**Hand-over note: rack console for server rooms**

The customer runs small server rooms with eight servers to a rack. Their technicians now wheel a trolley with screen and keyboard from rack to rack. They want a 1U rack console: a pull-out unit with a folding screen, keyboard, touchpad and built-in eight-way switch.

**Rack**
- 19-inch, 1U to EIA-310: 482.6 mm over the ears, holes 465.1 x 31.75 mm, body at most 450 mm wide and 43.7 mm high.
- Front and rear posts stand 686 to 1,067 mm apart.
- The rack door closes 30 mm in front of the front posts.

**Connections**
- Eight existing server cables, each ending in one HD15 plug that carries video and USB.
- At the back, also a second screen with its keyboard and mouse, and a link to a further switch.
- Mains 100 to 240 V from a C13 outlet, 40 W at most.

**Use**
- Picture at least 16 inches across the diagonal.
- Full keyboard with number block, letters at 19 mm pitch, at least 2 mm of travel.
- Pulled out, the open screen must stand clear of the equipment above.
- The screen stays where it is put, from 30 degrees open to at least 10 degrees past upright. One hand lifts it with 45 N at most.
- People lean on it: 150 N on the palm rest with the unit fully out, and 100 N on the top edge of the open screen.
- One technician exchanges the unit while the servers run: 16 kg at most.

**Surroundings**
- Indoors, 0 to 40 °C. No fans or filters, because nobody cleans them.

**Business**
- 3,000 a year.
- Works cost about 320 euros, screen included, with tooling written off over two years.

**Design reasoning**

Sizes are in mm. Heights are from the unit's underside, depths from the front face of the ears.

## What the brief loads and limits

Three cases size the structure:

- **Hands on the palm rest, fully out:** 150 N, far in front of the rack.
- **A push on the open screen:** 100 N at the handle, 0.39 m from the hinge axis, is 39 N m, or 19.5 N m a hinge.
- **The screen's own weight:** about 3.8 kg with its centre 183 from the axis: 3.8 x 9.81 x 0.183 = 6.8 N m when level.

## Sharing out 43.4 of height

| Height | What lies there |
|---|---|
| 0 to 1.5 | rail feet |
| 4.8 to 6 | pan floor |
| 6 to 21 | key board, domes, key caps |
| 20 to 22 | rubber palm pads, on which the shut lid rests |
| 22 to 43 | lid: 1 bezel, 2 squeezed foam, 10 panel, 7 of air, 1 shell |

The panel also sets the width. An 18.5-inch module is 430.4 wide. With play and two skins the lid is 435.8, and the rail lips leave 437.2.

## Choices that shape the layout

| Question | Chosen | Alternative | Why it loses |
|---|---|---|---|
| Where the switch sits | fixed box at the rear | in the drawer | eight server cables of about 8 each would fold at every pull; stacked they need 64 of height |
| Leads to the drawer | folding arm | loose loop | over half a metre of loose lead can drop into the unit below |
| Holding the lid | friction alone | friction plus a lifting spring | the lid already lifts within 45 N, so the spring only adds cost |
| Keys | caps on silicone domes | full-height mechanical switches | these need about 18 above their board; there are 13.7 |
| Lid skins | steel, 1 thick | aluminium | lighter, but steel meets the lifting force and costs less |

## Getting the screen clear of the rack

The hinge axis lies 368 behind the rack face. At its stop, 102 degrees, the lid reaches 91 behind the axis. A handle on the equipment above may stand out 30 at most, or the door would not shut. The stroke must therefore exceed 368 + 91 + 30 = 489. I take 510, which leaves 51 of air before a flat front and 108 of slide engaged. With a stop at 106 degrees the lid would reach 117 and leave only 25, and such a handle would touch.

The palm load acts 490 in front of the slide's mouth: 150 x 0.49 = 74 N m, plus about 18 N m from the drawer's weight, so 46 N m a side. The inner slide member alone would see over 300 MPa. A 3 thick side bar backs each one and is 32 deep at the mouth. Less its countersunk screw hole it has a section modulus of about 420 mm³, so 46,000 / 420 = about 110 MPa. S235 yields at 235. Just ahead of the pan's rear end the bar is only about 16 deep, with 120 mm³. Alone it would see 150 x 336 / 2 / 120 = 210 MPa there from the palm load, before the drawer's weight; the slide and the pan must share the load. Their share is to be worked out before release, and the bar made of a stronger steel if it is too small, as the turning lid leaves hardly any room for a deeper one.

## A lid that stays put

Each lid leaf turns between two bronze washers, pressed by six disc springs with about 3.3 kN. With greased friction of 0.12 on a mean radius of 4.7, a hinge holds 2 x 0.12 x 3,300 x 0.0047 = 3.7 N m. Each nut is set to a measured 3.75.

- At 30 degrees the lid needs 6.8 x cos 30 = 5.9 N m; the pair gives 7.5.
- Lifting takes (6.8 + 7.5) / 0.39 = 37 N.

At the stop, the lid leaf's foot lands on a horn of the base leaf, about 11 from the axis. That is 19.5 / 0.011 = 1,770 N on some 4 mm². The leaves are therefore hardened C45. Welded 3 mm seats take the hinge screws, which thin sheet could not hold.

## Reaching every rear post

A 3 x 18.4 bar slides in a guide in each rail and is screwed to the rear post. Drawn out by 381 for posts 1,067 apart, its front end is at 451, still ahead of the guide, which starts at 480.5. The bars stay in the rack when the unit is drawn out forwards.

## Leads that fold

Two arm links of 290 span 535 between their posts with the drawer out. The leads turn at the elbow on a radius of about 20. Grommets sit in open slots, so finished leads with plugs go in sideways.

## Materials and processes at 3,000 a year

Dedicated press dies for large sheets would weigh on the cost aim, so those sheets are punched or laser-cut and bent.

| Pieces | Material | Process | What it asks of the shape |
|---|---|---|---|
| Rails, pan, deck, box, cover, lid skins | DC01, 1 to 1.5 | turret punch, bend, powder coat | mostly one bend radius, open corners, bare earth points |
| Guides, arms, handle plate | DC01, 1 to 2 | laser, bend where needed, powder coat | room for the bends |
| Rear brackets, side bars, hinge seats | S235, 3 | laser, bend the brackets, powder coat | countersunk and tapped after cutting |
| Hinge leaves | C45, 2 | laser, bend, harden, nickel | round bores finished after cutting |
| Hinge shaft | 42CrMo4 | turn, mill, nickel | two flats |
| Friction washers | phosphor bronze | stamp | one thickness |
| Handle | zinc | cast, drill, nickel | draft on the feet |
| Key caps; key frame | acetal; ABS | injection mould | even walls, draft |
| Dome sheet, keypads | silicone | mould | thin skirts |
| Palm pads, dust seal | EPDM; foam | die-cut | flat outlines |

**Bought:** ball slides (30 kg a pair, with lock-out and detent), LCD module, scaler, touchpad, 12 V 4 A supply, mains tail with C14 plug, connectors, disc springs and screws.

## Order of assembly

1. Weld guides and seats, clinch standoffs and studs, then coat.
2. Fit switch board, supply and mains tail in the box.
3. Add rails with slides and side bars, then the cover. Toothed washers in bare countersinks bond cover and rails to the box.
4. Fit the pan, its earth lead and the cable arm.
5. Stack film, key board, domes and frame; set in the selector; snap in the caps; fit the touchpad.
6. Build the lid with its set hinges and screw it to the pan.
7. Fit the deck, then the rear brackets.

## Check against the brief

| Target | Verdict |
|---|---|
| EIA-310, 1U | met: 449.2 x 43.4; the coat adds about 0.1; at the rear with posts 1,067 apart an estimated 43.5, with the rear ears screwed on 1.8 higher, but not shown until the bars' play is reckoned in; missed there while hands press on the drawn-out palm rest, so the rear bars must change |
| Posts 686 to 1,067 | met: 686 + 381 of draw = 1,067 |
| Door 30 in front of posts | met: handle reaches 26.5 |
| Eight servers, second console, chain | connectors provided; the USB socket is a double one, because on a single one the second keyboard and mouse would need a hub or a common receiver, and the switch board needs a USB channel for each; its circuit isn't in the model yet; switching to be tested |
| 100 to 240 V, 40 W | supply rated 100 to 240 V, C14 plug for the C13 outlet; 34 W expected; to be tested |
| 16-inch picture | met: 18.5 |
| 19 pitch, 2 travel | met: travel 2.2, all letters at 19; the key that ends the P's row is 16.5 wide instead of the P, which would otherwise be 17.75 from the O |
| Open screen clear | met: 510 - 368 - 91 = 51 at the stop, 21 more than the longest handle that the door allows |
| Holds from 30 degrees to 10 past upright | met by calculation; stop at 12 past |
| Lift 45 N | met by calculation: 37 N |
| 150 N on palm rest | side bar about 110 MPa at the mouth; its shallow part at the pan, the slides and the sag to be tested |
| 100 N on screen | to be tested: the stop contact carries about 440 MPa |
| 16 kg, exchange while servers run | met: 14.4 kg; cords are pulled at the back first, and four front screws undone |
| 0 to 40 °C, no fan | no fan; temperatures to be tested |
| 320 euros | not costed: parts, labour and tooling over 6,000 units are to be added up before release; bent sheet, steel skins, bought slides and springless hinges serve it |

Trade-offs I accept, save the rear box's height:

- The palm rest sinks by an estimated 4.5 under 150 N.
- The rear box sinks by an estimated 1.1 with posts 1,067 apart. Left so, that makes 43.5 + 1.1 = 44.6, over the 43.7 allowed, so at this depth the rear ears are screwed on 1.1 x 1,067 / 660 = 1.8 higher, which brings the box back to 43.5. Their slots allow 1.9 and are open at the ears' edges, where closed ones would leave 0.4 of metal. Their tops are at 41.5, so that the raised ears reach 41.5 + 1.8 = 43.3 and stay within 1U themselves. Hands on the drawn-out palm rest lift the box's rear instead. Without its sag the box on raised ears stands at 43.5 + 1.1 = 44.6 or more, again over the 43.7 allowed; whether it then touches the unit above is to be tested at this depth. This miss stays open: the rear bars must become stiffer and lose most of their 0.5 of play in the guides.
- Hinge friction depends on grease and on each nut's setting. The pair must stay between 5.9 and 45 x 0.39 - 6.8 = 10.7 N m, to be tested from 0 to 40 °C and after long use.
- Nothing is sealed; foam only keeps dust from the panel.
- Servers with PS/2 only are not served.
- Firmware is still to be written.

design.py (build123d, millimetres) builds the pieces and their assembly, and ends with product, the parts list, where each made piece names the folder of its shop programs. Its other words: bodies: what moves as one, the first standing still; joins: how the copies of a body hold; joints: a tree, each at 0 in the pose drawn; holds_by: the pair that keeps a setting, or hand, or load; stops: copies that meet at the end of a range; loops: pins that close a linkage; cables: drawn only; order: each copy with the way it comes from, and how far; show: about six seconds of the product at work; stands: false if it is held, hung or bolted down; mounted: what a wall, door or bench holds; comes_out: pulls right out; along: threaded on before the wire is fixed; bends: pressed aside as the other moves; carries: the load of its use; yearly: how many are made in a year; spec: the ratings, loads, sizes and flows of such a product; tools: tool points with their payload. Part 1 of 2:

FILE: design.py
"""1U rack console: a drawer with keyboard and folding 18.5 inch screen, and an 8-port KVM switch in a fixed rear box."""
from math import asin, atan2, cos, degrees, radians, sin

from build123d import *


X, Y, Z = Vector(1, 0, 0), Vector(0, 1, 0), Vector(0, 0, 1)
SIDES = (1, -1)  # right, left
BEND_R, BOARD_T = 1, 1.6
SUNK = {3: (3.4, 4.8), 4: (4.3, 6.4)}  # hole and head of the undercut countersunk screws
TOOTHED = 0.6  # a countersink is so much wider where a toothed washer lies in it, on bare steel
COLLAR_H = {(3, 1): 1.1, (3, 1.2): 1.15, (3, 1.5): 1.3}  # by thread and sheet
STANDOFF_D = 4.2

# Rails. The ears are EIA-310, 19 inch, 1U.
PANEL_W, HOLE_SPAN, HOLE_RISE, EAR_SLOT, CORNER_R = 482.6, 465.1, 31.75, (10, 7), 3
RAIL_X, RAIL_L, RAIL_H, RAIL_T = 224.6, 660, 43.4, 1.5
WALL_X, ROOF_Z = RAIL_X - RAIL_T, RAIL_H - RAIL_T
LIP_W, STEP_W, FOOT_W, ROOF_W, STEP_Y, ROOF_Y = 6, 10, 16, 30, 396, 440
RAIL_SLOTS, SLOT_Y = ((14, 23), (30, 36.4)), (480, 650)
EAR_HOLES = [(HOLE_SPAN / 2, RAIL_H / 2 + s * HOLE_RISE / 2) for s in SIDES]

RACK_DEPTH, BAR_T, BAR_Z, BAR_Y, BAR_PLAY = (686, 1067), 3, (23.1, 41.5), 70, 0.4
BAR_X, REAR_SLOT = WALL_X - BAR_PLAY, (8.5, 7)  # shorter slots, clear of the bend
REAR_LIFT = RAIL_H - BAR_Z[1]  # the rear ears can be screwed on so much higher, where the box sinks between deep posts
GUIDE_T, GUIDE_R, GUIDE_Z, GUIDE_W = 1, 0.5, 22, 11

# Two-member ball slides. SLIDE_W is the side space: the slide is 10 wide, and its balls float up to 0.8 more.
SLIDE_W, SLIDE_H, INNER_H, SLIDE_Z = 10.5, 20, 12, 11.6
OUTER_Y, INNER_Y, TRAVEL = (36, 657), (14, 654), 510
RAIL_SCREWS = (50, 235, 352, 470)
PAN_SCREWS, TAIL_SCREWS = (50, 316, 398), (OUTER_Y[0] + TRAVEL, 645)
SIDE_T, SIDE_Z, SIDE_STEP_Y = 3, (2.5, 18, 34.5), 392  # the drawer's side bars

# Pan and deck
PAN_T, PAN_X, PAN_Z, PAN_L, PAN_H = 1.2, WALL_X - SLIDE_W - SIDE_T, 4.8, 410, 12.7
FLOOR_Z = PAN_Z + PAN_T
DECK_T, DECK_X, DECK_Z, DECK_L, NOTCH_X, NOTCH_Y = 1, 204.7, 20, 358, 155, 322
DECK_POSTS = [(x, 30) for x in (-180, 20, 180)]
REAR_X, DECK_SCREWS = 133, [(x, DECK_L, 12) for x in (-76, 18, 112)]
PAD_T, PAD_Y, PAD_X = 2, (17, 95), {"left": (-202, -97), "right": (-18, 202)}
TOUCH_AT, TOUCH, SENSOR, SCROLL_X, SCROLL = (-58, 53), (76, 70), (63, 46), 35, (3, 44)
TOUCH_EARS = (44, 25)
TOUCH_POSTS = [(TOUCH_AT[0] + s * TOUCH_EARS[0], TOUCH_AT[1] + t * TOUCH_EARS[1]) for s in SIDES for t in SIDES]
POST_Z = PAN_Z + 8

# Keyboard: 104 acetal caps in plunger guides, each over one silicone dome; the wide ones have a stabiliser wire
U, KEYS_Y, MAIN_X, MAIN_W, NUMBERS_X, KEY_GAP = 19, 102, -189, 282, 103, 0.6
CAPS = {"K": ("Key", U, U), "D": ("Dark key", U, U), "N": ("Narrow key", 16.5, U), "F": ("Function key", 16.5, 11), "B": ("Back key", 23.5, U),
        "T": ("Tab key", 26, U), "L": ("Lock key", 33, U), "S": ("Shift key", 2 * U, U), "Z": ("Zero key", 2 * U, U), "P": ("Space bar", 73, U)}
MAIN_ROWS = ("DDDKPDDDDDDD", "SKKKKKKKNNNBDD", "LKKKKKKKKKNNTD", "TKKKKKKKKKKNNNN", "NKKKKKKKKKKNNBD", "F" * 17)
NUMBER_ROWS = ("ZK", "KKK", "KKK", "KKK", "DDDD")
WIRES = {"Short wire": (17, "BT"), "Middle wire": (27, "LSZ"), "Long wire": (62, "P")}  # span and caps
SPANS = {letter: span for span, letters in WIRES.values() for letter in letters}
MAIN_D = 5 * U + CAPS["F"][2]
KEY_Z, CAP_T, CAP_RIM, KEY_TRAVEL = 21, 1.2, 0.8, 2.2
STEM, STEM_PLAY, BLADE, STEM_Z, BARB, BARB_W = 9, 0.1, 1.2, 10.4, 0.45, 4
FILM_T, KEY_BOARD_T, MAT_T, DOME_D, FRAME_Z, FRAME_T, DRAFT = 0.5, 0.8, 0.8, 6.2, 11.3, 1.5, 0.6
WIRE_D, WIRE_R, WIRE_REACH, WIRE_LEG, CLIP_H = 1.5, 2, 9, 11, 3
KEY_BOARD_Z, CAP_Z, KEY_GUIDE = FLOOR_Z + FILM_T, KEY_Z - CAP_T, STEM + STEM_PLAY + 2 * BLADE
MAT_Z, WIRE_Z = KEY_BOARD_Z + KEY_BOARD_T, FRAME_Z + FRAME_T + CLIP_H
FRAME_X, FRAME_Y = (MAIN_X - 4, NUMBERS_X + 4 * U + 4), (KEYS_Y - 4, KEYS_Y + MAIN_D + 4)
KEY_BOARD_Y = (FRAME_Y[0], 244)
FRAME_SCREWS = [(x, KEYS_Y + row * U) for x in (-170, -60, 50, 160) for row in (1, 4)]

# Port selector and lamps
PORT_BUTTONS = [(-76 + 19.8 * k, 282) for k in range(8)]
PORT_BUTTON, LAMP_D = (17, 14), 3.2
PORT_LAMPS = {colour: [(x, y) for x, _ in PORT_BUTTONS] for colour, y in (("green", 299), ("red", 307))}
LOCK_LAMPS = [(145 + 15 * k, 262) for k in range(3)]
LAMPS = PORT_LAMPS["green"] + PORT_LAMPS["red"] + LOCK_LAMPS
SELECTOR_X, SELECTOR_Y = (-98, 186), (252, 321)
SELECTOR_POSTS = [(-56, 264), (43, 264), (-56, 316), (43, 316), (160, 290)]
PORT_PAD_AT, PORT_PAD, SWITCH_H = ((PORT_BUTTONS[0][0] + PORT_BUTTONS[-1][0]) / 2, PORT_BUTTONS[0][1]), (166, 22), 2.5

# Lid, drawn shut about the hinge axis: its face looks down and its free edge toward -y
PIVOT, LID_OPEN, LID_STOP = Vector(0, 368, 27), 101, 102
LID = Pos(PIVOT) * Rot(X=-LID_OPEN)
LID_T, LID_X, LID_Y, FACE_Z, BACK_Z = 1, 217.9, (-363, 4), DECK_Z + PAD_T - PIVOT.Z, 16
WINDOW, SCREEN_Y, LCD, FOAM_T = (413, 234), -220, (430.4, 254.6, 10), 3
LCD_PLAY = 0.4  # a side
SHELL_X, SHELL_Y = LCD[0] / 2 + LCD_PLAY + LID_T, LID_Y[0] + LID_T + 0.2
LCD_Z = FACE_Z + LID_T + FOAM_T * 2 / 3
LCD_SCREWS = [(SCREEN_Y + s * 80, LCD_Z + LCD[2] / 2) for s in SIDES]
EDGE_Z, EDGE_SCREWS_Y, EDGE_SCREW_X = 6, (-75, -25), 92
MENU_AT, MENU_WINDOW, MENU_PITCH, MENU_BUTTON_D = (-74, -56), (106, 18), 19.4, 11
MENU_BUTTONS, MENU_PAD = [(k * MENU_PITCH, 0) for k in range(-2, 3)], (MENU_WINDOW[0] + 5, MENU_WINDOW[1] + 5)
MENU_BOARD, MENU_Z, MENU_HOLES = (116, 40), BACK_Z - 14, [(s * 29, t * 15.5) for s in SIDES for t in SIDES]
SCALER_AT, SCALER, SCALER_Z = (60, -50), (130, 56), BACK_Z - 5
SCALER_HOLES = [(s * (SCALER[0] / 2 - 4), t * (SCALER[1] / 2 - 4)) for s in SIDES for t in SIDES]
BOW_X, BOW_RISE, BOW_MID, BOW_END, HANDLE_SCREW_X = 64.5, 27.5, (5, 7), (10, 9), 61
HANDLE_PLATE, HANDLE_THREAD_L = (152, 2, 16), 6.1

# Friction hinges
HINGE_X, LEAF_T, LEAF_R, EYE_D, JOURNAL_D, SHAFT_D, FLATS, SHAFT_L = 158, 2, 3, 12, 6, 5, 3.5, 22
WASHER_T, KEYED_T, HEAD_T, JOURNAL_PLAY, SHAFT_CHAMFER, THREAD_L = 0.8, 1, 2, 0.12, 0.6, 11
DISCS, DISC_T, DISC_RISE, FLATS_PLAY = 6, 1.2, 0.26, 0.05
KEYED_X = HINGE_X - DISCS * (DISC_T + DISC_RISE / 2)
LID_LEAF_X = HINGE_X + LEAF_T + WASHER_T
HEAD_X, JOURNAL_L = LID_LEAF_X + LEAF_T + WASHER_T, LEAF_T + 2 * WASHER_T - 0.3
LEAF_Y, BASE_Y, LEAF_W, LEAF_HOLE = (-77, -10), -45, 22, 3.6  # feet
SEAT, SEAT_T, SEAT_HOLES = (71, 64), 3, [(9, 5 + 13 * k) for k in range(3)]
BASE_SEAT, LID_SEAT = (136, BASE_Y + 1), (142, LEAF_Y[0] + 1)  # inner front corners
BASE_SCREWS, LEAF_SCREWS = ([(x + dx, y + dy) for dx, dy in SEAT_HOLES] for x, y in (BASE_SEAT, LID_SEAT))
BASE_FOOT_Z, LID_FOOT_Z = FLOOR_Z + SEAT_T - PIVOT.Z, BACK_Z - LID_T - SEAT_T

# Rear box. The ports are DE-15 (HD15) with 4-40 jack screws at 25 mm.
BOX_T, BOX_X, BOX_Z, LEDGE_W, REAR_LEDGE_X = 1.5, 207, RAIL_T, 24, 130
BOX_FLOOR_Z, PANEL_Y, COVER_X = BOX_Z + BOX_T, RAIL_L - BOX_T, RAIL_X - ROOF_W - 0.3
BOX_SCREWS = [(s * 199.5, y) for s in SIDES for y in (460, 640)]
COVER_SCREWS = [(s * 188.5, y) for s in SIDES for y in (475, 625)] + [(0, RAIL_L - 8.5)]
KVM_X, KVM_Y, KVM_Z = 202, (556, PANEL_Y - 0.8), BOX_Z + 4
KVM_POSTS = [(-115, 563), (86, 563), (180, 563), (-130, 640), (-16, 640), (97, 640)]
PORT_Z, JACK_X, JACK_D, BOARD_LOCK_Y = KVM_Z + BOARD_T + 6.3, 12.5, 2.85, 4.94
PORTS = [(-186.3 + 37.8 * k, PANEL_Y, PORT_Z) for k in range(10)]  # eight computers, console, chain
FIRMWARE, USB_AT, EARTH_AT, RESET_AT = (PORTS[9][0], PANEL_Y, 31), (182.5, PANEL_Y, KVM_Z + BOARD_T + 7.8), (196.7, PANEL_Y, 33.5), (196, PANEL_Y, 11)
USB_ROW_Y = 644.5  # its pins
USB_LEGS = [(USB_AT[0] + s * 6.57, USB_ROW_Y + y) for s in SIDES for y in (-0.35, 5.33)]
BUSH_AT, BUSH_HOLE = (PORTS[8][0], PANEL_Y, 31.4), (14, 10)
SUPPLY_AT, SUPPLY, STUDS = (116, 495, BOX_FLOOR_Z), (82, 99, 30), [(172, 520), (172, 485)]  # earth of the cord, of the supply
SUPPLY_SCREWS, TERMINAL_PITCH = (-27.5, 27.5), 9.5
PLUG_AT = (-20, 820, 11.5)
POWER_PLUG, VIDEO_PLUG, KEY_PLUG, FIRMWARE_PLUG = (70, 564), (-90, 564), (-140, 564), (135, 625)  # on the KVM board

# Folding cable arm: two channels on posts in box and pan. Its leads lie against the webs, and turn on a radius of 20 at the elbow
ARM_L, ARM_H, ARM_T, ARM_WEB_Y, ARM_END = 290, 22, 1.2, 11, 7
POST_D, POST_H, ARM_PLAY, SPACER_H, ARM_PIN_D, SHOULDER_L = 7, 33, 0.2, 10, 5, 3.4
ARM_ROOT, ARM_TIP = Vector(-100, 427.5, BOX_FLOOR_Z), Vector(-100, 402.5, FLOOR_Z)
ARM_CRANK = (ARM_ROOT.Y - ARM_TIP.Y) / 2
ELBOW = ARM_ROOT + (ARM_L, -ARM_CRANK, SPACER_H + ARM_H)
# Each grommet goes onto its lead when the harness is made, and then into a slot that the next sheet closes
GROMMET_D, GROMMET_R = 7, 5
COVER_GROMMETS = [(x, ROOF_Y, BOX_FLOOR_Z + GROMMET_R) for x in (-122, -134)]  # video, keyboard
DECK_GROMMET = (ARM_TIP.X, DECK_L, FLOOR_Z + GROMMET_R)
LID_GROMMETS = [(x, LID_Y[1], BACK_Z - LID_T - GROMMET_R) for x in (-114, -132)]  # video, earth
OVAL_L = 15  # the straight of the video lead's grommet, which the lead crosses aslant in a slack loop, 195 from tie to tie
BOX_STUD, PAN_STUD, LID_STUD = (-160, ARM_ROOT.Y, BOX_Z), (-160, ARM_TIP.Y, PAN_Z), (LID_GROMMETS[1][0], -24, BACK_Z)  # they earth drawer and lid


def lay_out_keys():
    """Letter in CAPS, x, y, turn and row of each key."""
    keys = [("S", NUMBERS_X + 3.5 * U, KEYS_Y + row * U, 90, row) for row in (1, 3)]
    for rows, left in ((MAIN_ROWS, MAIN_X), (NUMBER_ROWS, NUMBERS_X)):
        for row, letters in enumerate(rows):
            x = left + ((MAIN_W - sum(CAPS[c][1] for c in letters)) / 2 if rows is MAIN_ROWS else 0)
            for c in letters:
                keys.append((c, x + CAPS[c][1] / 2, KEYS_Y + row * U + CAPS[c][2] / 2, 0, row))
                x += CAPS[c][1]
    return keys


KEYS = lay_out_keys()
DOMES = [(x, y) for _, x, y, _, _ in KEYS]


# Features. Each works on the piece or sketch that is being built.
def facing(points, way):
    """Places at the points whose z axis looks that way."""
    return [Plane(p, z_dir=way).location for p in points]


def level(points, z, at=(0, 0)):
    return [(at[0] + x, at[1] + y, z) for x, y in points]


def block(x, y, z, mode=Mode.ADD):
    with Locations((min(x), min(y), min(z))):
        Box(*(abs(b - a) for a, b in (x, y, z)), align=Align.MIN, mode=mode)


def panel(x, y, r=0, mode=Mode.ADD):
    with Locations((sum(x) / 2, sum(y) / 2)):
        size = abs(x[1] - x[0]), abs(y[1] - y[0])
        RectangleRounded(*size, r, mode=mode) if r else Rectangle(*size, mode=mode)


def bend(a, b, one, other, t, r=BEND_R):
    """A right-angle bend whose outer corner line runs from a to b, with its legs along one and other."""
    with BuildSketch(Plane(a, x_dir=one, z_dir=one.cross(other))) as section:
        with Locations((r + t, r + t)):
            Circle(r + t)
            Circle(r, mode=Mode.SUBTRACT)
        Rectangle(r + t, r + t, align=Align.MIN, mode=Mode.INTERSECT)
    extrude(section.sketch, amount=(Vector(b) - Vector(a)).length, dir=Vector(b) - Vector(a))


def flange(a, b, inward, up, height, t, wings=(0, 0), r=BEND_R):
    """A bend and its leg; wings lengthen the leg beyond a and b to close a corner."""
    bend(a, b, inward, up, t, r)
    along = (Vector(b) - Vector(a)).normalized()
    block(*zip(Vector(a) - along * wings[0] + up * (r + t), Vector(b) + along * wings[1] + up * height + inward * t))


def holes(points, way, d, depth):
    with Locations(facing(points, way)):
        Cylinder(d / 2, 2 * depth, mode=Mode.SUBTRACT)


def countersinks(points, way, thread, t, wider=0):
    hole, head = SUNK[thread]
    with Locations(facing(points, way)):
        CounterSinkHole((hole + wider) / 2, (head + wider) / 2, t, 90)


def grommet_slots(points, edge_z):
    """Slots through a flange that looks along y, open to its edge."""
    holes(points, Y, GROMMET_D, 2)
    for x, y, z in points:
        block((x - GROMMET_D / 2, x + GROMMET_D / 2), (y - 2, y + 2), (z, edge_z), Mode.SUBTRACT)


def collars(points, way, thread, t):
    """Extruded, tapped holes that rise that way from the points."""
    with Locations(facing(points, way)):
        Cylinder((thread + t) / 2, COLLAR_H[thread, t], align=(Align.CENTER, Align.CENTER, Align.MIN))
    holes(points, way, thread, t + 0.2)


def dee(w, h):
    """The outline of a D-sub shell, wide side up."""
    with BuildSketch(mode=Mode.PRIVATE) as outline:
        Trapezoid(w + 0.9, h, 80, rotation=180)
        fillet(outline.vertices(), 0.3 * h)
    return outline.sketch


def shield(grow=0):
    """The outline of a port button."""
    with BuildSketch(mode=Mode.PRIVATE) as outline:
        Rectangle(PORT_BUTTON[0] + 2 * grow, PORT_BUTTON[1] + 2 * grow)
        front, _, rear = outline.edges().group_by(Axis.Y)
        fillet(front.vertices(), 6.5 + grow)
        fillet(outline.vertices().group_by(Axis.Y)[-1], 1 + grow)
    return outline.sketch


def ear(y, t, root_x, slot, lift=0):
    """The flat of a right rack ear, from y back. One that can be lifted has a lower top, and slots open to its edges."""
    w, h = slot
    with BuildSketch(Plane.XZ.offset(-y)) as face:
        panel((root_x, PANEL_W / 2), (0, RAIL_H - lift))
        fillet(face.vertices().group_by(Axis.X)[-1], CORNER_R)
        if lift:
            for s, (x, z) in zip(SIDES, EAR_HOLES):  # upper, lower
                panel((x - w / 2, x + w / 2), (z - s * h / 2 - max(s, 0) * lift, z + s * 2 * h), h / 2, Mode.SUBTRACT)
        else:
            with Locations(EAR_HOLES):
                SlotOverall(*slot, mode=Mode.SUBTRACT)
    extrude(face.sketch, amount=t, dir=Y)


def handed(piece, s):
    return piece if s > 0 else mirror(piece, Plane.YZ)


# Frame
def make_rail(s):
    e = BEND_R + RAIL_T
    with BuildPart() as rail:
        block((WALL_X, RAIL_X), (e, RAIL_L - e), (e, RAIL_H - e))
        bend((WALL_X, 0, e), (WALL_X, 0, RAIL_H - e), X, Y, RAIL_T)
        ear(0, RAIL_T, WALL_X + e, EAR_SLOT)
        for z, up, steps in ((0, Z, [(FOOT_W, e), (FOOT_W, ROOF_Y)]), (RAIL_H, -Z, [(LIP_W, e), (LIP_W, STEP_Y), (STEP_W, STEP_Y), (STEP_W, ROOF_Y)])):
            bend((RAIL_X, e, z), (RAIL_X, RAIL_L - e, z), -X, up, RAIL_T)
            with BuildSketch(Plane.XY.offset(z)) as shelf:
                Polygon(*[(RAIL_X - w, y) for w, y in [(e, e), *steps, (ROOF_W, ROOF_Y), (ROOF_W, RAIL_L - e), (e, RAIL_L - e)]], align=None)
                if z == 0:
                    fillet(shelf.vertices().group_by(Axis.Y)[0].sort_by(Axis.X)[0], CORNER_R)
            extrude(amount=RAIL_T, dir=up)
        # The end tab guards the slide and stops the rear bracket, which passes beside its finger.
        bend((RAIL_X, RAIL_L, e), (RAIL_X, RAIL_L, GUIDE_Z), -X, -Y, RAIL_T)
        with BuildSketch(Plane.XZ.offset(-RAIL_L)) as tab:
            panel((RAIL_X - STEP_W, RAIL_X - e), (e, GUIDE_Z))
            panel((RAIL_X - STEP_W, BAR_X - BAR_T - 0.5), (e, ROOF_Z - e))
            fillet(tab.vertices().group_by(Axis.X)[0], CORNER_R)
        extrude(amount=RAIL_T)
        for z in RAIL_SLOTS:
            block((WALL_X, RAIL_X), SLOT_Y, z, Mode.SUBTRACT)
        countersinks([(RAIL_X, y, SLIDE_Z) for y in RAIL_SCREWS], X, 4, RAIL_T)
        countersinks(level(BOX_SCREWS[:2], RAIL_H), Z, 3, RAIL_T, TOOTHED)
        countersinks(level(BOX_SCREWS[:2], 0), -Z, 3, RAIL_T, TOOTHED)
    return handed(rail.part, s)


def make_guide():
    """Spot-welded under the rail's roof; its ledge, stitch-welded in the lower slot, carries the rear bracket"""
    web, half, e = BAR_X - BAR_T - BAR_PLAY, (SLOT_Y[1] - SLOT_Y[0]) / 2 - 0.5, GUIDE_R + GUIDE_T
    with BuildPart() as guide:
        block((web - GUIDE_T, web), (-half, half), (GUIDE_Z + e, ROOF_Z - e))
        flange((web, -half, ROOF_Z), (web, half, ROOF_Z), -Z, -X, GUIDE_W, GUIDE_T, r=GUIDE_R)
        flange((web - GUIDE_T, -half, GUIDE_Z), (web - GUIDE_T, half, GUIDE_Z), Z, X, RAIL_X - web + GUIDE_T, GUIDE_T, r=GUIDE_R)
    return guide.part


def make_rear_bracket(s):
    r, x, y, low = 2.5, BAR_X - BAR_T, RAIL_T + RACK_DEPTH[0] + BAR_T, 15
    with BuildPart() as bracket:
        with BuildSketch(Plane.YZ.offset(x)) as bar:
            panel((BAR_Y, y - r - BAR_T), BAR_Z)
            panel((RAIL_L, y - r - BAR_T), (low, BAR_Z[1]))
            fillet(bar.vertices().group_by(Axis.X)[0], 6)
        extrude(amount=BAR_T)
        bend((x, y, low), (x, y, BAR_Z[1]), X, -Y, BAR_T, r)
        ear(y - BAR_T, BAR_T, BAR_X + r, REAR_SLOT, REAR_LIFT)
    return handed(bracket.part, s)


def ball_tracks(d, mode):
    with Locations([(-3.2, s * (INNER_H / 2 + 1.2)) for s in SIDES]):
        Circle(d / 2, mode=mode)

def make_outer_slide():
    """With its rows of balls, bumper and out-stop"""
    with BuildPart() as outer:
        with BuildSketch(Plane.XZ.offset(-OUTER_Y[0])) as section:
            panel((-4.6, 0), (-SLIDE_H / 2, SLIDE_H / 2))
            fillet(section.vertices().group_by(Axis.X)[-1], 3)
            panel((-7, -1.5), (1.5 - SLIDE_H / 2, SLIDE_H / 2 - 1.5), 1.5, Mode.SUBTRACT)
            ball_tracks(2.8 + 0.8, Mode.ADD)
            panel((-4.6, 0), (-SLIDE_H / 2, SLIDE_H / 2), mode=Mode.INTERSECT)
        extrude(amount=OUTER_Y[0] - OUTER_Y[1])
        block((-6, 0), (INNER_Y[1], OUTER_Y[1]), (-3, 3))
        block((-6, 0), (INNER_Y[1] - TRAVEL - 6, INNER_Y[1] - TRAVEL - 2), (-3, 3))
        holes([(0, y, 0) for y in RAIL_SCREWS], X, 4, 2)
    return outer.part


def make_inner_slide():
    with BuildPart() as inner:
        with BuildSketch(Plane.XZ.offset(-INNER_Y[0])) as section:
            panel((-SLIDE_W, -1.7), (-INNER_H / 2, INNER_H / 2))
            fillet(section.vertices().group_by(Axis.X)[0], 2)
            panel((2 - SLIDE_W, 0), (2 - INNER_H / 2, INNER_H / 2 - 2), mode=Mode.SUBTRACT)
            ball_tracks(3.7, Mode.SUBTRACT)
        extrude(amount=INNER_Y[0] - INNER_Y[1])
        block((1 - SLIDE_W, -3), (INNER_Y[1] - 2, INNER_Y[1]), (-3, 3))
        holes([(-SLIDE_W, y, 0) for y in PAN_SCREWS + TAIL_SCREWS], X, 4, 2)
    return inner.part

def make_side_bar(sunk=True):
    """It carries the drawer back into the slide: low under the lid, deep behind it. Countersunk on both faces, it serves either side"""
    (front, rear), (low, middle, high) = INNER_Y, SIDE_Z
    with BuildPart() as bar:
        with BuildSketch(Plane.YZ) as outline:
            Polygon((front, PAN_Z), (DECK_L, low), (rear, low), (rear, middle), (TAIL_SCREWS[0], high), (PAN_L, high), (SIDE_STEP_Y, middle), (front, PAN_Z + PAN_H), align=None)
            fillet(outline.vertices().filter_by_position(Axis.X, SIDE_STEP_Y, PAN_L), 10)
        extrude(amount=SIDE_T / 2, both=True)
        holes([(0, y, SLIDE_Z) for y in PAN_SCREWS + TAIL_SCREWS], X, SUNK[4][0], SIDE_T)
        for s in SIDES if sunk else ():
            countersinks([(s * SIDE_T / 2, y, SLIDE_Z) for y in TAIL_SCREWS], s * X, 4, SIDE_T)
    return bar.part


# Rear box
def make_box():
    e, side, front = BEND_R + BOX_T, BOX_X - BOX_T - BEND_R, ROOF_Y + BOX_T + BEND_R
    with BuildPart() as box:
        with BuildSketch(Plane.XY.offset(BOX_Z)) as floor:
            panel((-side, side), (front, RAIL_L - e))
            panel((BOX_STUD[0] - 12, ARM_ROOT.X + 14), (ARM_ROOT.Y - 10, front))
            fillet(floor.vertices().group_by(Axis.Y)[0], CORNER_R)
        extrude(amount=BOX_T)
        flange((-side, RAIL_L, BOX_Z), (side, RAIL_L, BOX_Z), -Y, Z, ROOF_Z - BOX_Z - e, BOX_T, (e, e))
        flange((-REAR_LEDGE_X, RAIL_L, ROOF_Z), (REAR_LEDGE_X, RAIL_L, ROOF_Z), -Z, -Y, 14, BOX_T)
        for s in SIDES:
            block((s * (REAR_LEDGE_X + 3), s * BOX_X), (PANEL_Y, RAIL_L), (ROOF_Z - e, ROOF_Z))
            flange((s * BOX_X, front, BOX_Z), (s * BOX_X, RAIL_L - e, BOX_Z), -s * X, Z, ROOF_Z - BOX_Z - e, BOX_T)
            flange((s * BOX_X, front, ROOF_Z), (s * BOX_X, RAIL_L - e, ROOF_Z), -Z, -s * X, LEDGE_W, BOX_T)
            holes([(s * BOX_X, 480 + 7 * i, 15 + 7 * j) for i in range(12) for j in range(3)], X, 4, BOX_T)  # vents
        with BuildSketch(Plane.XZ.offset(-RAIL_L)):
            with Locations([(x, z) for x, _, z in PORTS + [FIRMWARE]]):
                add(dee(18.4, 9.8))
                with Locations((-JACK_X, 0), (JACK_X, 0)):
                    Circle(1.6)
            with Locations(USB_AT[::2]):
                Rectangle(13.6, 16)
            with Locations(BUSH_AT[::2]):
                SlotOverall(*BUSH_HOLE)
        extrude(amount=BOX_T, mode=Mode.SUBTRACT)
        holes([RESET_AT], Y, 2.5, BOX_T)
        holes([EARTH_AT], Y, 5.4, BOX_T)
        holes(level(KVM_POSTS, BOX_Z), Z, STANDOFF_D, BOX_T)
        holes(level(STUDS, BOX_Z) + [BOX_STUD, ARM_ROOT], Z, 4, BOX_T)
        countersinks([(SUPPLY_AT[0], SUPPLY_AT[1] + y, BOX_Z) for y in SUPPLY_SCREWS], -Z, 3, BOX_T)
        collars(level(BOX_SCREWS, BOX_FLOOR_Z), Z, 3, BOX_T)
        collars(level(BOX_SCREWS + COVER_SCREWS, ROOF_Z - BOX_T), -Z, 3, BOX_T)
    return box.part


def make_cover():
    with BuildPart() as cover:
        block((-COVER_X, COVER_X), (ROOF_Y + BEND_R + BOX_T, RAIL_L), (ROOF_Z, RAIL_H))
        flange((-COVER_X, ROOF_Y, RAIL_H), (COVER_X, ROOF_Y, RAIL_H), Y, -Z, RAIL_H - BOX_FLOOR_Z - 0.4, BOX_T, [BOX_X - COVER_X] * 2)
        grommet_slots(COVER_GROMMETS, BOX_FLOOR_Z)
        countersinks(level(COVER_SCREWS, RAIL_H), Z, 3, BOX_T, TOOTHED)
    return cover.part


def pegs(pad, at=(0, 0)):
    """Where a keypad's pegs go through its board."""
    return [(at[0] + s * (pad[0] / 2 - 2.5), at[1]) for s in SIDES]


def make_board(x, y, holes_at, t=BOARD_T, d=3.2):
    with BuildPart() as board:
        with BuildSketch():
            panel(x, y, 2)
            with Locations(holes_at):
                Circle(d / 2, mode=Mode.SUBTRACT)
        extrude(amount=t)
    return board.part


def make_kvm_board():
    with BuildPart() as board:
        add(make_board((-KVM_X, KVM_X), KVM_Y, KVM_POSTS + [(x + s * JACK_X, KVM_Y[1] - BOARD_LOCK_Y) for x, _, _ in PORTS for s in SIDES]))
        holes(level(USB_LEGS, 0), Z, 2.3, BOARD_T)
    return board.part


def make_port_shell(male=False):
    w, h = (17.7, 9.1) if male else (16.3, 7.9)
    with BuildPart() as shell:
        with BuildSketch(Plane.XZ):
            RectangleRounded(30.8, 12.5, 1)
            with Locations((-JACK_X, 0), (JACK_X, 0)):
                Circle(1.55, mode=Mode.SUBTRACT)
        extrude(amount=0.8)
        extrude(Plane.XZ * dee(w, h), amount=6, dir=Y)
        extrude(Plane.XZ * dee(w - 1, h - 1), amount=6, both=True, mode=Mode.SUBTRACT)
    return shell.part


def make_port_insert(male=False):
    contacts = [((-1 if male else 1) * (2.29 * (k - 2) + (0.57 if row else -0.57)), 0, 1.98 * row) for row in (-1, 0, 1) for k in range(5)]
    with BuildPart() as insert:
        block((-15.4, 15.4), (-9.4, -0.8), (-6.3, 6.3))
        extrude(Plane.XZ.offset(0.8) * (dee(16.7, 8.1) if male else dee(15.3, 6.9)), amount=1 if male else 6.9, dir=Y)
        with Locations(facing(contacts, Y)):
            Cylinder(0.4 if male else 0.55, 5.5 if male else 7, align=(Align.CENTER, Align.CENTER, Align.MIN), mode=Mode.ADD if male else Mode.SUBTRACT)
        holes([(s * JACK_X, 0, 0) for s in SIDES], Y, JACK_D, 7)
    return insert.part


def make_jack_screw():
    with BuildPart() as screw:
        with BuildSketch():
            RegularPolygon(4.75 / 2, 6, major_radius=False)
        extrude(amount=4.8)
        holes([(0, 0, 4.8)], Z, JACK_D, 4)
        Cylinder(JACK_D / 2, 6.3, align=(Align.CENTER, Align.CENTER, Align.MAX))
    return screw.part


def make_usb_socket():
    """Two USB type A, one above the other, with four soldered shell legs."""
    with BuildPart() as socket:
        block((-6.6, 6.6), (-16, BOX_T + 0.3), (KVM_Z + BOARD_T - USB_AT[2], 7.8))
        for z in (-4, 4):
            block((-6.25, 6.25), (-7, 2), (z - 2.56, z + 2.56), Mode.SUBTRACT)
            block((-5.55, 5.55), (-7, 1.2), (z + 0.1, z + 1.94))
    return socket.part


def make_supply():
    """Enclosed, with a covered terminal strip at its rear end"""
    w, l, h = SUPPLY
    with BuildPart() as supply:
        block((-w / 2, w / 2), (-l / 2, l / 2), (0, h))
        block((-w / 2 + 1, w / 2 - 1), (l / 2 - 14, l / 2), (20, h), Mode.SUBTRACT)
        holes([(0, y, 0) for y in SUPPLY_SCREWS], Z, 3, 4)
    return supply.part


def make_strain_relief():
    with BuildPart() as bush:
        for y, length, grow in ((BOX_T, 3, 3), (0, BOX_T, -0.1), (-1, 1, 1), (-7, 6, -0.1)):
            with BuildSketch(Plane.XZ.offset(-y)):
                SlotOverall(BUSH_HOLE[0] + grow, BUSH_HOLE[1] + grow)
            extrude(amount=-length)
        fillet(bush.edges().group_by(Axis.Y)[-1], 1.2)
        holes([(0, 0, 0)], Y, 6.4, 8)
    return bush.part


def make_mains_plug():
    """IEC 60320 C14 on the end of the tail; its mouth looks to +y."""
    with BuildPart() as plug:
        for w, h, depth, mode in ((31, 23, 30, Mode.ADD), (24.25, 16.3, 18, Mode.SUBTRACT)):
            with BuildSketch(Plane.XZ) as outline:
                Rectangle(w, h)
                chamfer(outline.vertices().group_by(Axis.Y)[-1], 4.5)
                fillet(outline.vertices(), 1.5)
            extrude(amount=depth, mode=mode)
        with Locations(facing([(0, -30, 0)], -Y)):
            Cone(10, 5, 24, align=(Align.CENTER, Align.CENTER, Align.MIN))
    return plug.part


def make_plug_pin(length):
    with BuildPart() as pin:
        block((-1, 1), (-18, length - 18), (-2, 2))
        chamfer(pin.edges().group_by(Axis.Y)[-1], 0.6)
    return pin.part


def make_ring(outside, bore, t):
    with BuildPart() as ring:
        with BuildSketch():
            Circle(outside / 2)
            Circle(bore / 2, mode=Mode.SUBTRACT)
        extrude(amount=t)
    return ring.part


def make_ring_lug():
    with BuildPart() as lug:
        add(make_ring(8, 4.3, 0.8))
        block((-2, 2), (3, 8), (0, 0.8))
        block((-2, 2), (7, 15), (0, 4))
    return lug.part


def make_grommet(t):
    """For a hole in sheet from z = 0 to t."""
    with BuildPart() as grommet:
        with BuildSketch(Plane.XZ):
            panel((2.5, GROMMET_R), (-1.5, t + 1.5), 0.7)
            panel((GROMMET_D / 2, 6), (0, t), mode=Mode.SUBTRACT)
        revolve(axis=Axis.Z)
    return grommet.part


def make_oval_grommet():
    """For a slot along x in sheet from z = 0 to LID_T."""
    with BuildPart() as grommet:
        with BuildSketch(Plane.XY.offset(-1.5)):
            SlotCenterToCenter(OVAL_L, 2 * GROMMET_R)
            SlotCenterToCenter(OVAL_L, 5, mode=Mode.SUBTRACT)
        extrude(amount=LID_T + 3)
        fillet(grommet.edges().filter_by(Plane.XY), 0.7)
        with BuildSketch():
            SlotCenterToCenter(OVAL_L, 12)
            SlotCenterToCenter(OVAL_L, GROMMET_D, mode=Mode.SUBTRACT)
        extrude(amount=LID_T, mode=Mode.SUBTRACT)
    return grommet.part


def make_arm(far_hole):
    """A channel that stands on z = 0, with its post through both flanges; a lug on the upper one reaches across to the elbow."""
    e, web_x, lug = BEND_R + ARM_T, (25, ARM_L), -ARM_CRANK - ARM_END
    with BuildPart() as arm:
        block(web_x, (ARM_WEB_Y - ARM_T, ARM_WEB_Y), (e, ARM_H - e))
        holes([(x, ARM_WEB_Y, ARM_H / 2 + s * 4.5) for x in (50, 140, 230) for s in SIDES], Y, 3.5, ARM_T)  # for cable ties
        for z, up, far_end in ((0, Z, [(ARM_L + ARM_END, 0)]), (ARM_H, -Z, [(ARM_L - 20, -ARM_END), (ARM_L - ARM_END, lug), (ARM_L + ARM_END, lug)])):
            bend(*[(x, ARM_WEB_Y, z) for x in web_x], -Y, up, ARM_T)
            with BuildSketch(Plane.XY.offset(z)) as outline:
                Polygon((-ARM_END, ARM_WEB_Y - e), (-ARM_END, -ARM_END), *far_end, (ARM_L + ARM_END, ARM_WEB_Y - e), align=None)
                fillet(outline.vertices(), CORNER_R)
                Circle((POST_D + ARM_PLAY) / 2, mode=Mode.SUBTRACT)
            extrude(amount=ARM_T, dir=up)
        holes([(ARM_L, -ARM_CRANK, ARM_H)], Z, far_hole, ARM_T)
    return arm.part


def make_box_arm():
    return make_arm(3 + ARM_PLAY)


def make_drawer_arm():
    return mirror(make_arm(ARM_PIN_D + ARM_PLAY), Plane.XZ)


# Drawer
def make_pan():
    e, front, back = BEND_R + PAN_T, DECK_T + 0.4, DECK_L - DECK_T
    with BuildPart() as pan:
        with BuildSketch(Plane.XY.offset(PAN_Z)):
            panel((e - PAN_X, PAN_X - e), (front + e, PAN_L))
            panel((ARM_TIP.X + 10, REAR_X + 1), (back - e, PAN_L), mode=Mode.SUBTRACT)
        extrude(amount=PAN_T)
        flange((3 - DECK_X, front, PAN_Z), (DECK_X - 3, front, PAN_Z), Y, Z, PAN_H, PAN_T)
        for s in SIDES:
            flange((s * PAN_X, INNER_Y[0], PAN_Z), (s * PAN_X, PAN_L, PAN_Z), -s * X, Z, PAN_H, PAN_T)
            holes([(s * PAN_X, y, SLIDE_Z) for y in PAN_SCREWS], X, 4.3, PAN_T)
            holes([(s * x, PIVOT.Y + y, PAN_Z) for x, y in BASE_SCREWS], Z, 3.4, PAN_T)
        flange((ARM_TIP.X + 15, back, PAN_Z), (REAR_X - 4, back, PAN_Z), -Y, Z, PAN_H, PAN_T)
        collars([(x, back - PAN_T, z) for x, _, z in DECK_SCREWS], -Y, 3, PAN_T)
        holes([PAN_STUD, ARM_TIP], Z, 4, PAN_T)
        holes(level(SELECTOR_POSTS + TOUCH_POSTS, PAN_Z), Z, STANDOFF_D, PAN_T)
        holes(level(DECK_POSTS, PAN_Z), Z, 3.4, PAN_T)
        holes(level(FRAME_SCREWS, PAN_Z), Z, 2.5, PAN_T)
    return pan.part


def make_deck():
    e, gap = BEND_R + DECK_T, 0.3
    with BuildPart() as deck:
        with BuildSketch(Plane.XY.offset(DECK_Z)):
            panel((e - DECK_X, DECK_X - e), (e, NOTCH_Y))
            panel((-NOTCH_X, NOTCH_X), (e, DECK_L - e))
            for x, w, d in ((MAIN_X, MAIN_W, MAIN_D), (NUMBERS_X, 4 * U, 5 * U)):
                panel((x - gap, x + w + gap), (KEYS_Y - gap, KEYS_Y + d + gap), mode=Mode.SUBTRACT)
            with Locations(TOUCH_AT):
                Rectangle(TOUCH[0] + 2 * gap, TOUCH[1] + 2 * gap, mode=Mode.SUBTRACT)
            with Locations(PORT_BUTTONS):
                add(shield(gap), mode=Mode.SUBTRACT)
            with Locations(LAMPS):
                Circle(LAMP_D / 2, mode=Mode.SUBTRACT)
        extrude(amount=-DECK_T)
        drop = DECK_Z - FLOOR_Z
        flange((e - DECK_X, 0, DECK_Z), (DECK_X - e, 0, DECK_Z), Y, -Z, drop + 0.5, DECK_T, (e, e))
        flange((-REAR_X, DECK_L, DECK_Z), (REAR_X, DECK_L, DECK_Z), -Y, -Z, drop, DECK_T)
        for s in SIDES:
            flange((s * DECK_X, e, DECK_Z), (s * DECK_X, NOTCH_Y, DECK_Z), -s * X, -Z, drop, DECK_T)
        holes(level(DECK_POSTS, DECK_Z), Z, STANDOFF_D, DECK_T)
        grommet_slots([DECK_GROMMET], FLOOR_Z)
        countersinks(DECK_SCREWS, Y, 3, DECK_T)
    return deck.part


def make_palm_pad(side):
    with BuildPart() as pad:
        with BuildSketch():
            panel(PAD_X[side], PAD_Y, 2)
        extrude(amount=PAD_T)
    return pad.part


def make_insulator():
    with BuildPart() as film:
        with BuildSketch():
            panel(FRAME_X, KEY_BOARD_Y, 2)
            with Locations(FRAME_SCREWS):
                Circle(2, mode=Mode.SUBTRACT)
        extrude(amount=FILM_T)
    return film.part


def make_key_board():
    return make_board(FRAME_X, KEY_BOARD_Y, FRAME_SCREWS, KEY_BOARD_T, 2.7)


def make_dome_sheet():
    """Silicone of 40 Shore A. Each dome is drawn 0.2 into its cap; its 0.4 skirt folds at 0.7 N, and after 1.6 its carbon pill closes the pads below"""
    r, top, pill = DOME_D / 2, FRAME_Z + 0.2 - MAT_Z, 1.8
    with BuildPart() as dome:
        with BuildSketch(Plane.XZ):
            Polygon((r - 0.4, 0), (r, 0), (r, MAT_T), (1.75, top - 0.5), (1.75, top), (0, top), (0, pill), (1.1, pill), (1.15, top - 0.7), (1.4, top - 0.7), (r - 0.4, MAT_T), align=None)
        revolve(axis=Axis.Z)
    with BuildPart() as sheet:
        with BuildSketch():
            panel(FRAME_X, FRAME_Y, 2)
            with Locations(DOMES):
                Circle(r, mode=Mode.SUBTRACT)
            with Locations(FRAME_SCREWS):
                Circle(3, mode=Mode.SUBTRACT)
        extrude(amount=MAT_T)
        with Locations(DOMES):
            add(dome.part)
        for y in {y for _, y in DOMES}:  # air channels
            block(FRAME_X, (y - 0.75, y + 0.75), (0, 0.3), Mode.SUBTRACT)
    return sheet.part


def make_clip(width):
    """Two springy arms on z = 0; a stabiliser wire along x snaps between their notches."""
    with BuildPart() as clip:
        with BuildSketch(), GridLocations(0, WIRE_D - 0.4 + BLADE, 1, 2):
            Rectangle(width, BLADE)
        extrude(amount=CLIP_H + 1.3, taper=DRAFT)
        holes([(0, 0, CLIP_H)], X, WIRE_D + 0.1, width)
    return clip.part


def make_key_frame():
    """A plate of square guides, 7.2 long on a stem at rest, whose skirts hold the dome sheet down; its rim carries the deck"""
    top, skirt, rim = CAP_Z - KEY_TRAVEL - FRAME_Z, MAT_Z + MAT_T - FRAME_Z, DECK_Z - DECK_T - FRAME_Z
    with BuildPart() as guide:
        for height in (top, skirt):
            with BuildSketch():
                RectangleRounded(KEY_GUIDE, KEY_GUIDE, 1)
            extrude(amount=height, taper=DRAFT)
            with BuildSketch():
                Rectangle(STEM + STEM_PLAY, STEM + STEM_PLAY)
                if height == skirt:  # windows for the barbs
                    Rectangle(BARB_W + 0.6, KEY_GUIDE + 0.2)
            extrude(amount=height, taper=-DRAFT, mode=Mode.SUBTRACT)
    with BuildPart() as frame:
        for height, floor in ((rim, FRAME_T), (skirt, 0)):
            with BuildSketch():
                panel(FRAME_X, FRAME_Y, 2)
            extrude(amount=height, taper=DRAFT)
            with BuildSketch(Plane.XY.offset(floor)):
                panel(*[(a + FRAME_T, b - FRAME_T) for a, b in (FRAME_X, FRAME_Y)], 0.8)
            extrude(amount=height, taper=-DRAFT, mode=Mode.SUBTRACT)
        with Locations(FRAME_SCREWS):
            Cone(2.25, 2.3, FRAME_Z - MAT_Z, align=(Align.CENTER, Align.CENTER, Align.MAX))
        holes(level(FRAME_SCREWS, 0), Z, 1.75, 6)
        with Locations([place * Pos(s * (span / 2 - WIRE_R - 1.2), -WIRE_REACH) for letter, span in SPANS.items() for place in keys_of(letter, FRAME_T) for s in SIDES]):
            add(make_clip(2))
        with Locations([place for letter in CAPS for place in keys_of(letter, 0)]):
            Box(KEY_GUIDE - BLADE, KEY_GUIDE - BLADE, 2 * top, mode=Mode.SUBTRACT)
            add(guide.part)
    return frame.part

def make_key(letter):
    """A flat cap; z = 0 is its underside. The stem's middle blade presses the dome; the outer two pass beside it and snap under the frame."""
    _, w, d = CAPS[letter]
    length, catch = CAP_Z - STEM_Z, FRAME_Z - CAP_Z
    with BuildPart() as key:
        with BuildSketch():
            RectangleRounded(w - KEY_GAP, d - KEY_GAP, 1.5)
        extrude(amount=CAP_RIM, taper=1)
        extrude(key.faces().sort_by(Axis.Z)[-1], amount=CAP_T - CAP_RIM, taper=50)
        for blades, depth in ((1, catch), (2, -length)):
            with BuildSketch(), GridLocations(0, STEM - BLADE, 1, blades):
                Rectangle(STEM, BLADE)
            extrude(amount=depth, taper=DRAFT)
        with BuildSketch(Plane.YZ):
            Polygon((STEM / 2 - 0.2, catch), (STEM / 2 + BARB, catch), (STEM / 2 + BARB - 0.02, catch - 0.15), (STEM / 2 - 0.2, -length), align=None)
            mirror(about=Plane.YZ)
        extrude(amount=BARB_W / 2, both=True)
        if letter in SPANS:
            with BuildSketch():  # ribs
                for s in SIDES:
                    panel((s * (KEY_GUIDE / 2 + 0.6), s * (w / 2 - 1.5)), (4, 5))
            extrude(amount=-2.5, taper=DRAFT)
            with Locations([Plane((s * SPANS[letter] / 2, 0, 0), x_dir=Y, z_dir=-Z).location for s in SIDES]):
                add(make_clip(1))
    return key.part


def make_wire(span):
    """A stabiliser: its bar turns in the frame's clips, and its legs keep both ends of the cap level"""
    with BuildPart() as wire:
        with BuildLine() as path:
            FilletPolyline((-span / 2, WIRE_LEG), (-span / 2, 0), (span / 2, 0), (span / 2, WIRE_LEG), radius=WIRE_R)
        with BuildSketch(Plane((-span / 2, WIRE_LEG), z_dir=Y)):
            Circle(WIRE_D / 2)
        sweep(path=path.wire())
    return wire.part

def make_touchpad():
    (x, y), floor = TOUCH_EARS, DECK_Z - 1 - POST_Z
    with BuildPart() as pad:
        with BuildSketch():
            RectangleRounded(*TOUCH, 0.8)
        extrude(amount=DECK_Z + 0.5 - POST_Z)
        with BuildSketch(), GridLocations(0, 2 * y, 1, 2):
            SlotOverall(2 * x + 8, 8)
        extrude(amount=1.5)
        holes([(s * x, t * y, 0) for s in SIDES for t in SIDES], Z, 3.2, 2)
        block((-2 - SENSOR[0] / 2, SENSOR[0] / 2 - 2), (-TOUCH[1] / 2 + 2, 1 + SENSOR[1] / 2), (floor, 10), Mode.SUBTRACT)
        with Locations((SCROLL_X, 1, floor)):  # the scroll strip
            Box(SCROLL[0] + 1, SCROLL[1] + 1, 2, align=(Align.CENTER, Align.CENTER, Align.MIN), mode=Mode.SUBTRACT)
            add(make_tile(*SCROLL, 1.8))
    return pad.part


def make_tile(w, d, t):
    with BuildPart() as tile:
        Box(w, d, t, align=(Align.CENTER, Align.CENTER, Align.MIN))
        chamfer(tile.edges().group_by(Axis.Z)[-1], 0.3)
    return tile.part


def make_selector_board():
    return make_board(SELECTOR_X, SELECTOR_Y, SELECTOR_POSTS + pegs(PORT_PAD, PORT_PAD_AT))


def make_light_pipe():
    """Pressed into the deck over its LED."""
    with BuildPart() as pipe:
        Cylinder(LAMP_D / 2 + 0.2, 0.5, align=(Align.CENTER, Align.CENTER, Align.MIN))
        fillet(pipe.edges().sort_by(Axis.Z)[-1], 0.4)
        Cylinder((LAMP_D + 0.09) / 2, 3.6, align=(Align.CENTER, Align.CENTER, Align.MAX))
    return pipe.part


def make_keypad(size, buttons, outline, room):
    """Silicone buttons on a mat that stands on its board; z = 0 is the mat's face, and a plunger reaches down to each switch."""
    with BuildPart() as pad:
        with BuildSketch():
            RectangleRounded(*size, 2)
        extrude(amount=-room)
        with BuildSketch(Plane.XY.offset(-0.8)):
            RectangleRounded(size[0] - 3, size[1] - 3, 1)
        extrude(amount=-room, mode=Mode.SUBTRACT)
        with BuildSketch():
            with Locations(buttons):
                add(outline)
        extrude(amount=1.2)
        fillet(pad.edges().group_by(Axis.Z)[-1], 0.5)
        with Locations(buttons):
            Cylinder(1.5, room - SWITCH_H - 0.2, align=(Align.CENTER, Align.CENTER, Align.MAX))
        with Locations(pegs(size)):
            Cylinder(1.55, room + BOARD_T + 0.5, align=(Align.CENTER, Align.CENTER, Align.MAX))
    return pad.part


def make_port_keypad():
    return make_keypad(PORT_PAD, [(x - PORT_PAD_AT[0], 0) for x, _ in PORT_BUTTONS], shield(), DECK_Z - DECK_T - POST_Z - BOARD_T)


# Lid
def make_bezel():
    e, (top, end), depth = BEND_R + LID_T, LID_Y, BACK_Z - FACE_Z
    notch = (HEAD_X - SHAFT_L - 1, HEAD_X + HEAD_T + 1.5)
    with BuildPart() as bezel:
        with BuildSketch(Plane.XY.offset(FACE_Z)):
            panel((e - LID_X, LID_X - e), (top + e, end - e))
            with Locations((0, SCREEN_Y)):
                Rectangle(*WINDOW, mode=Mode.SUBTRACT)
            with Locations(MENU_AT):
                Rectangle(*MENU_WINDOW, mode=Mode.SUBTRACT)
            for s in SIDES:
                panel([s * x for x in notch], (-7, end), mode=Mode.SUBTRACT)
                panel((s * (HINGE_X - 1.3), s * (HINGE_X + 3.7)), (-32, end), mode=Mode.SUBTRACT)
        extrude(amount=LID_T)
        flange((e - LID_X, top, FACE_Z), (LID_X - e, top, FACE_Z), Y, Z, depth, LID_T, (e, e))
        flange((-notch[0], end, FACE_Z), (notch[0], end, FACE_Z), -Y, Z, depth - 1.2, LID_T)
        for s in SIDES:
            flange((s * LID_X, top + e, FACE_Z), (s * LID_X, end - e, FACE_Z), -s * X, Z, depth, LID_T)
            flange((s * notch[1], end, FACE_Z), (s * (LID_X - e), end, FACE_Z), -Y, Z, depth - 1.2, LID_T)
            countersinks([(s * LID_X, y, EDGE_Z) for y in EDGE_SCREWS_Y], s * X, 3, LID_T)
        countersinks([(s * EDGE_SCREW_X, top, EDGE_Z) for s in SIDES], -Y, 3, LID_T)
        holes([(s * HANDLE_SCREW_X, top, EDGE_Z) for s in SIDES], Y, 4.3, LID_T)
        grommet_slots(LID_GROMMETS[1:], BACK_Z)
        x, y, z = LID_GROMMETS[0]
        with BuildSketch(Plane.XZ.offset(-y)), Locations((x, z)):
            SlotCenterToCenter(OVAL_L, GROMMET_D)
            Rectangle(OVAL_L + GROMMET_D, BACK_Z - z, align=(Align.CENTER, Align.MIN))
        extrude(amount=LID_T, mode=Mode.SUBTRACT)
    return bezel.part


def make_back_shell():
    e, depth, end = BEND_R + LID_T, 18.5, LID_Y[1] - LID_T - 0.5
    with BuildPart() as shell:
        block((e - SHELL_X, SHELL_X - e), (SHELL_Y + e, end), (BACK_Z - LID_T, BACK_Z))
        block((-HANDLE_SCREW_X - 14, HANDLE_SCREW_X + 14), (SHELL_Y, end), (BACK_Z - LID_T, BACK_Z))
        for s in SIDES:
            flange((s * SHELL_X, SHELL_Y + e, BACK_Z), (s * SHELL_X, end - 1, BACK_Z), -s * X, -Z, depth, LID_T)
            flange((s * (HANDLE_SCREW_X + 19), SHELL_Y, BACK_Z), (s * (SHELL_X - e - 5), SHELL_Y, BACK_Z), Y, -Z, depth, LID_T)
            block((s * (HINGE_X - 1.5), s * (HINGE_X + 3.5)), (LEAF_Y[1] - 1.5, end), (0, BACK_Z), Mode.SUBTRACT)
            collars([(s * (SHELL_X - LID_T), y, EDGE_Z) for y in EDGE_SCREWS_Y], -s * X, 3, LID_T)
            countersinks([(s * SHELL_X, y, z) for y, z in LCD_SCREWS], s * X, 3, LID_T)
            holes([(s * x, y, BACK_Z) for x, y in LEAF_SCREWS], Z, 3.4, LID_T)
        collars([(s * EDGE_SCREW_X, SHELL_Y + LID_T, EDGE_Z) for s in SIDES], Y, 3, LID_T)
        holes(level(MENU_HOLES, BACK_Z, MENU_AT) + level(SCALER_HOLES, BACK_Z, SCALER_AT), Z, STANDOFF_D, LID_T)
        holes([LID_STUD], Z, 4, LID_T)
    return shell.part


def make_lcd():
    with BuildPart() as lcd:
        with Locations((0, SCREEN_Y, LCD_Z)):
            Box(*LCD, align=(Align.CENTER, Align.CENTER, Align.MIN))
        holes([(s * LCD[0] / 2, y, z) for s in SIDES for y, z in LCD_SCREWS], X, 3, 4.5)
    return lcd.part


def make_dust_seal():
    """Squeezed by a third between bezel and panel"""
    with BuildPart() as seal:
        with BuildSketch():
            RectangleRounded(LCD[0] - 2, LCD[1] - 4, 2)
            RectangleRounded(WINDOW[0] + 1, WINDOW[1] + 1, 1, mode=Mode.SUBTRACT)
        extrude(amount=FOAM_T)
    return seal.part


def make_scaler():
    """The panel's controller with its backlight driver"""
    w, d = SCALER
    with BuildPart() as scaler:
        block((-w / 2, w / 2), (-d / 2, d / 2), (-BOARD_T, 0))
        holes(level(SCALER_HOLES, 0), Z, 3.2, BOARD_T)
        block((-10, 10), (-10, 10), (-4, 0))
        for x, y in (((-20, 20), (-d / 2, 6 - d / 2)), ((-40, 0), (d / 2 - 6, d / 2)), ((-w / 2, 6 - w / 2), (-9, 9)), ((w / 2 - 6, w / 2), (-7, 7))):
            block(x, y, (-7.5, 0))
    return scaler.part


def make_menu_board():
    return make_board(*[(-v / 2, v / 2) for v in MENU_BOARD], MENU_HOLES + pegs(MENU_PAD))


def make_menu_keypad():
    return make_keypad(MENU_PAD, MENU_BUTTONS, Circle(MENU_BUTTON_D / 2), MENU_Z - BOARD_T - FACE_Z - LID_T)


def make_handle(tapped=True):
    """A bow that swells toward its feet, which stand on y = 0."""
    radius = (BOW_X ** 2 + BOW_RISE ** 2) / (2 * BOW_RISE)
    half = asin(BOW_X / radius)
    with BuildPart() as handle:
        for k in range(-4, 5):
            part = k / 3.6
            out = Vector(sin(part * half), -cos(part * half))
            with BuildSketch(Plane(out * radius + Y * (radius - BOW_RISE), x_dir=out, z_dir=out.cross(Z))):
                Ellipse(*[(mid + (end - mid) * part ** 2) / 2 for mid, end in zip(BOW_MID, BOW_END)])
        loft()
        for s in SIDES:
            split(bisect_by=Plane.XZ.rotated((s * DRAFT, 0, 0)))
        if tapped:
            holes([(s * HANDLE_SCREW_X, 0, 0) for s in SIDES], Y, 4, HANDLE_THREAD_L)
    return handle.part


def make_handle_plate():
    """Spreads the handle's leverage along the bezel's flange"""
    with BuildPart() as plate:
        with BuildSketch():
            RectangleRounded(*HANDLE_PLATE[::2], CORNER_R)
            with Locations([(s * HANDLE_SCREW_X, 0) for s in SIDES]):
                Circle(4.5 / 2, mode=Mode.SUBTRACT)
        extrude(amount=HANDLE_PLATE[1])
    return plate.part


# Hinges, about their axis
def keyhole(play, mode=Mode.SUBTRACT):
    with BuildSketch(mode=Mode.PRIVATE) as hole:
        Circle((SHAFT_D + play) / 2)
        Rectangle(2 * SHAFT_D, FLATS + play, mode=Mode.INTERSECT)
    add(hole.sketch, mode=mode)
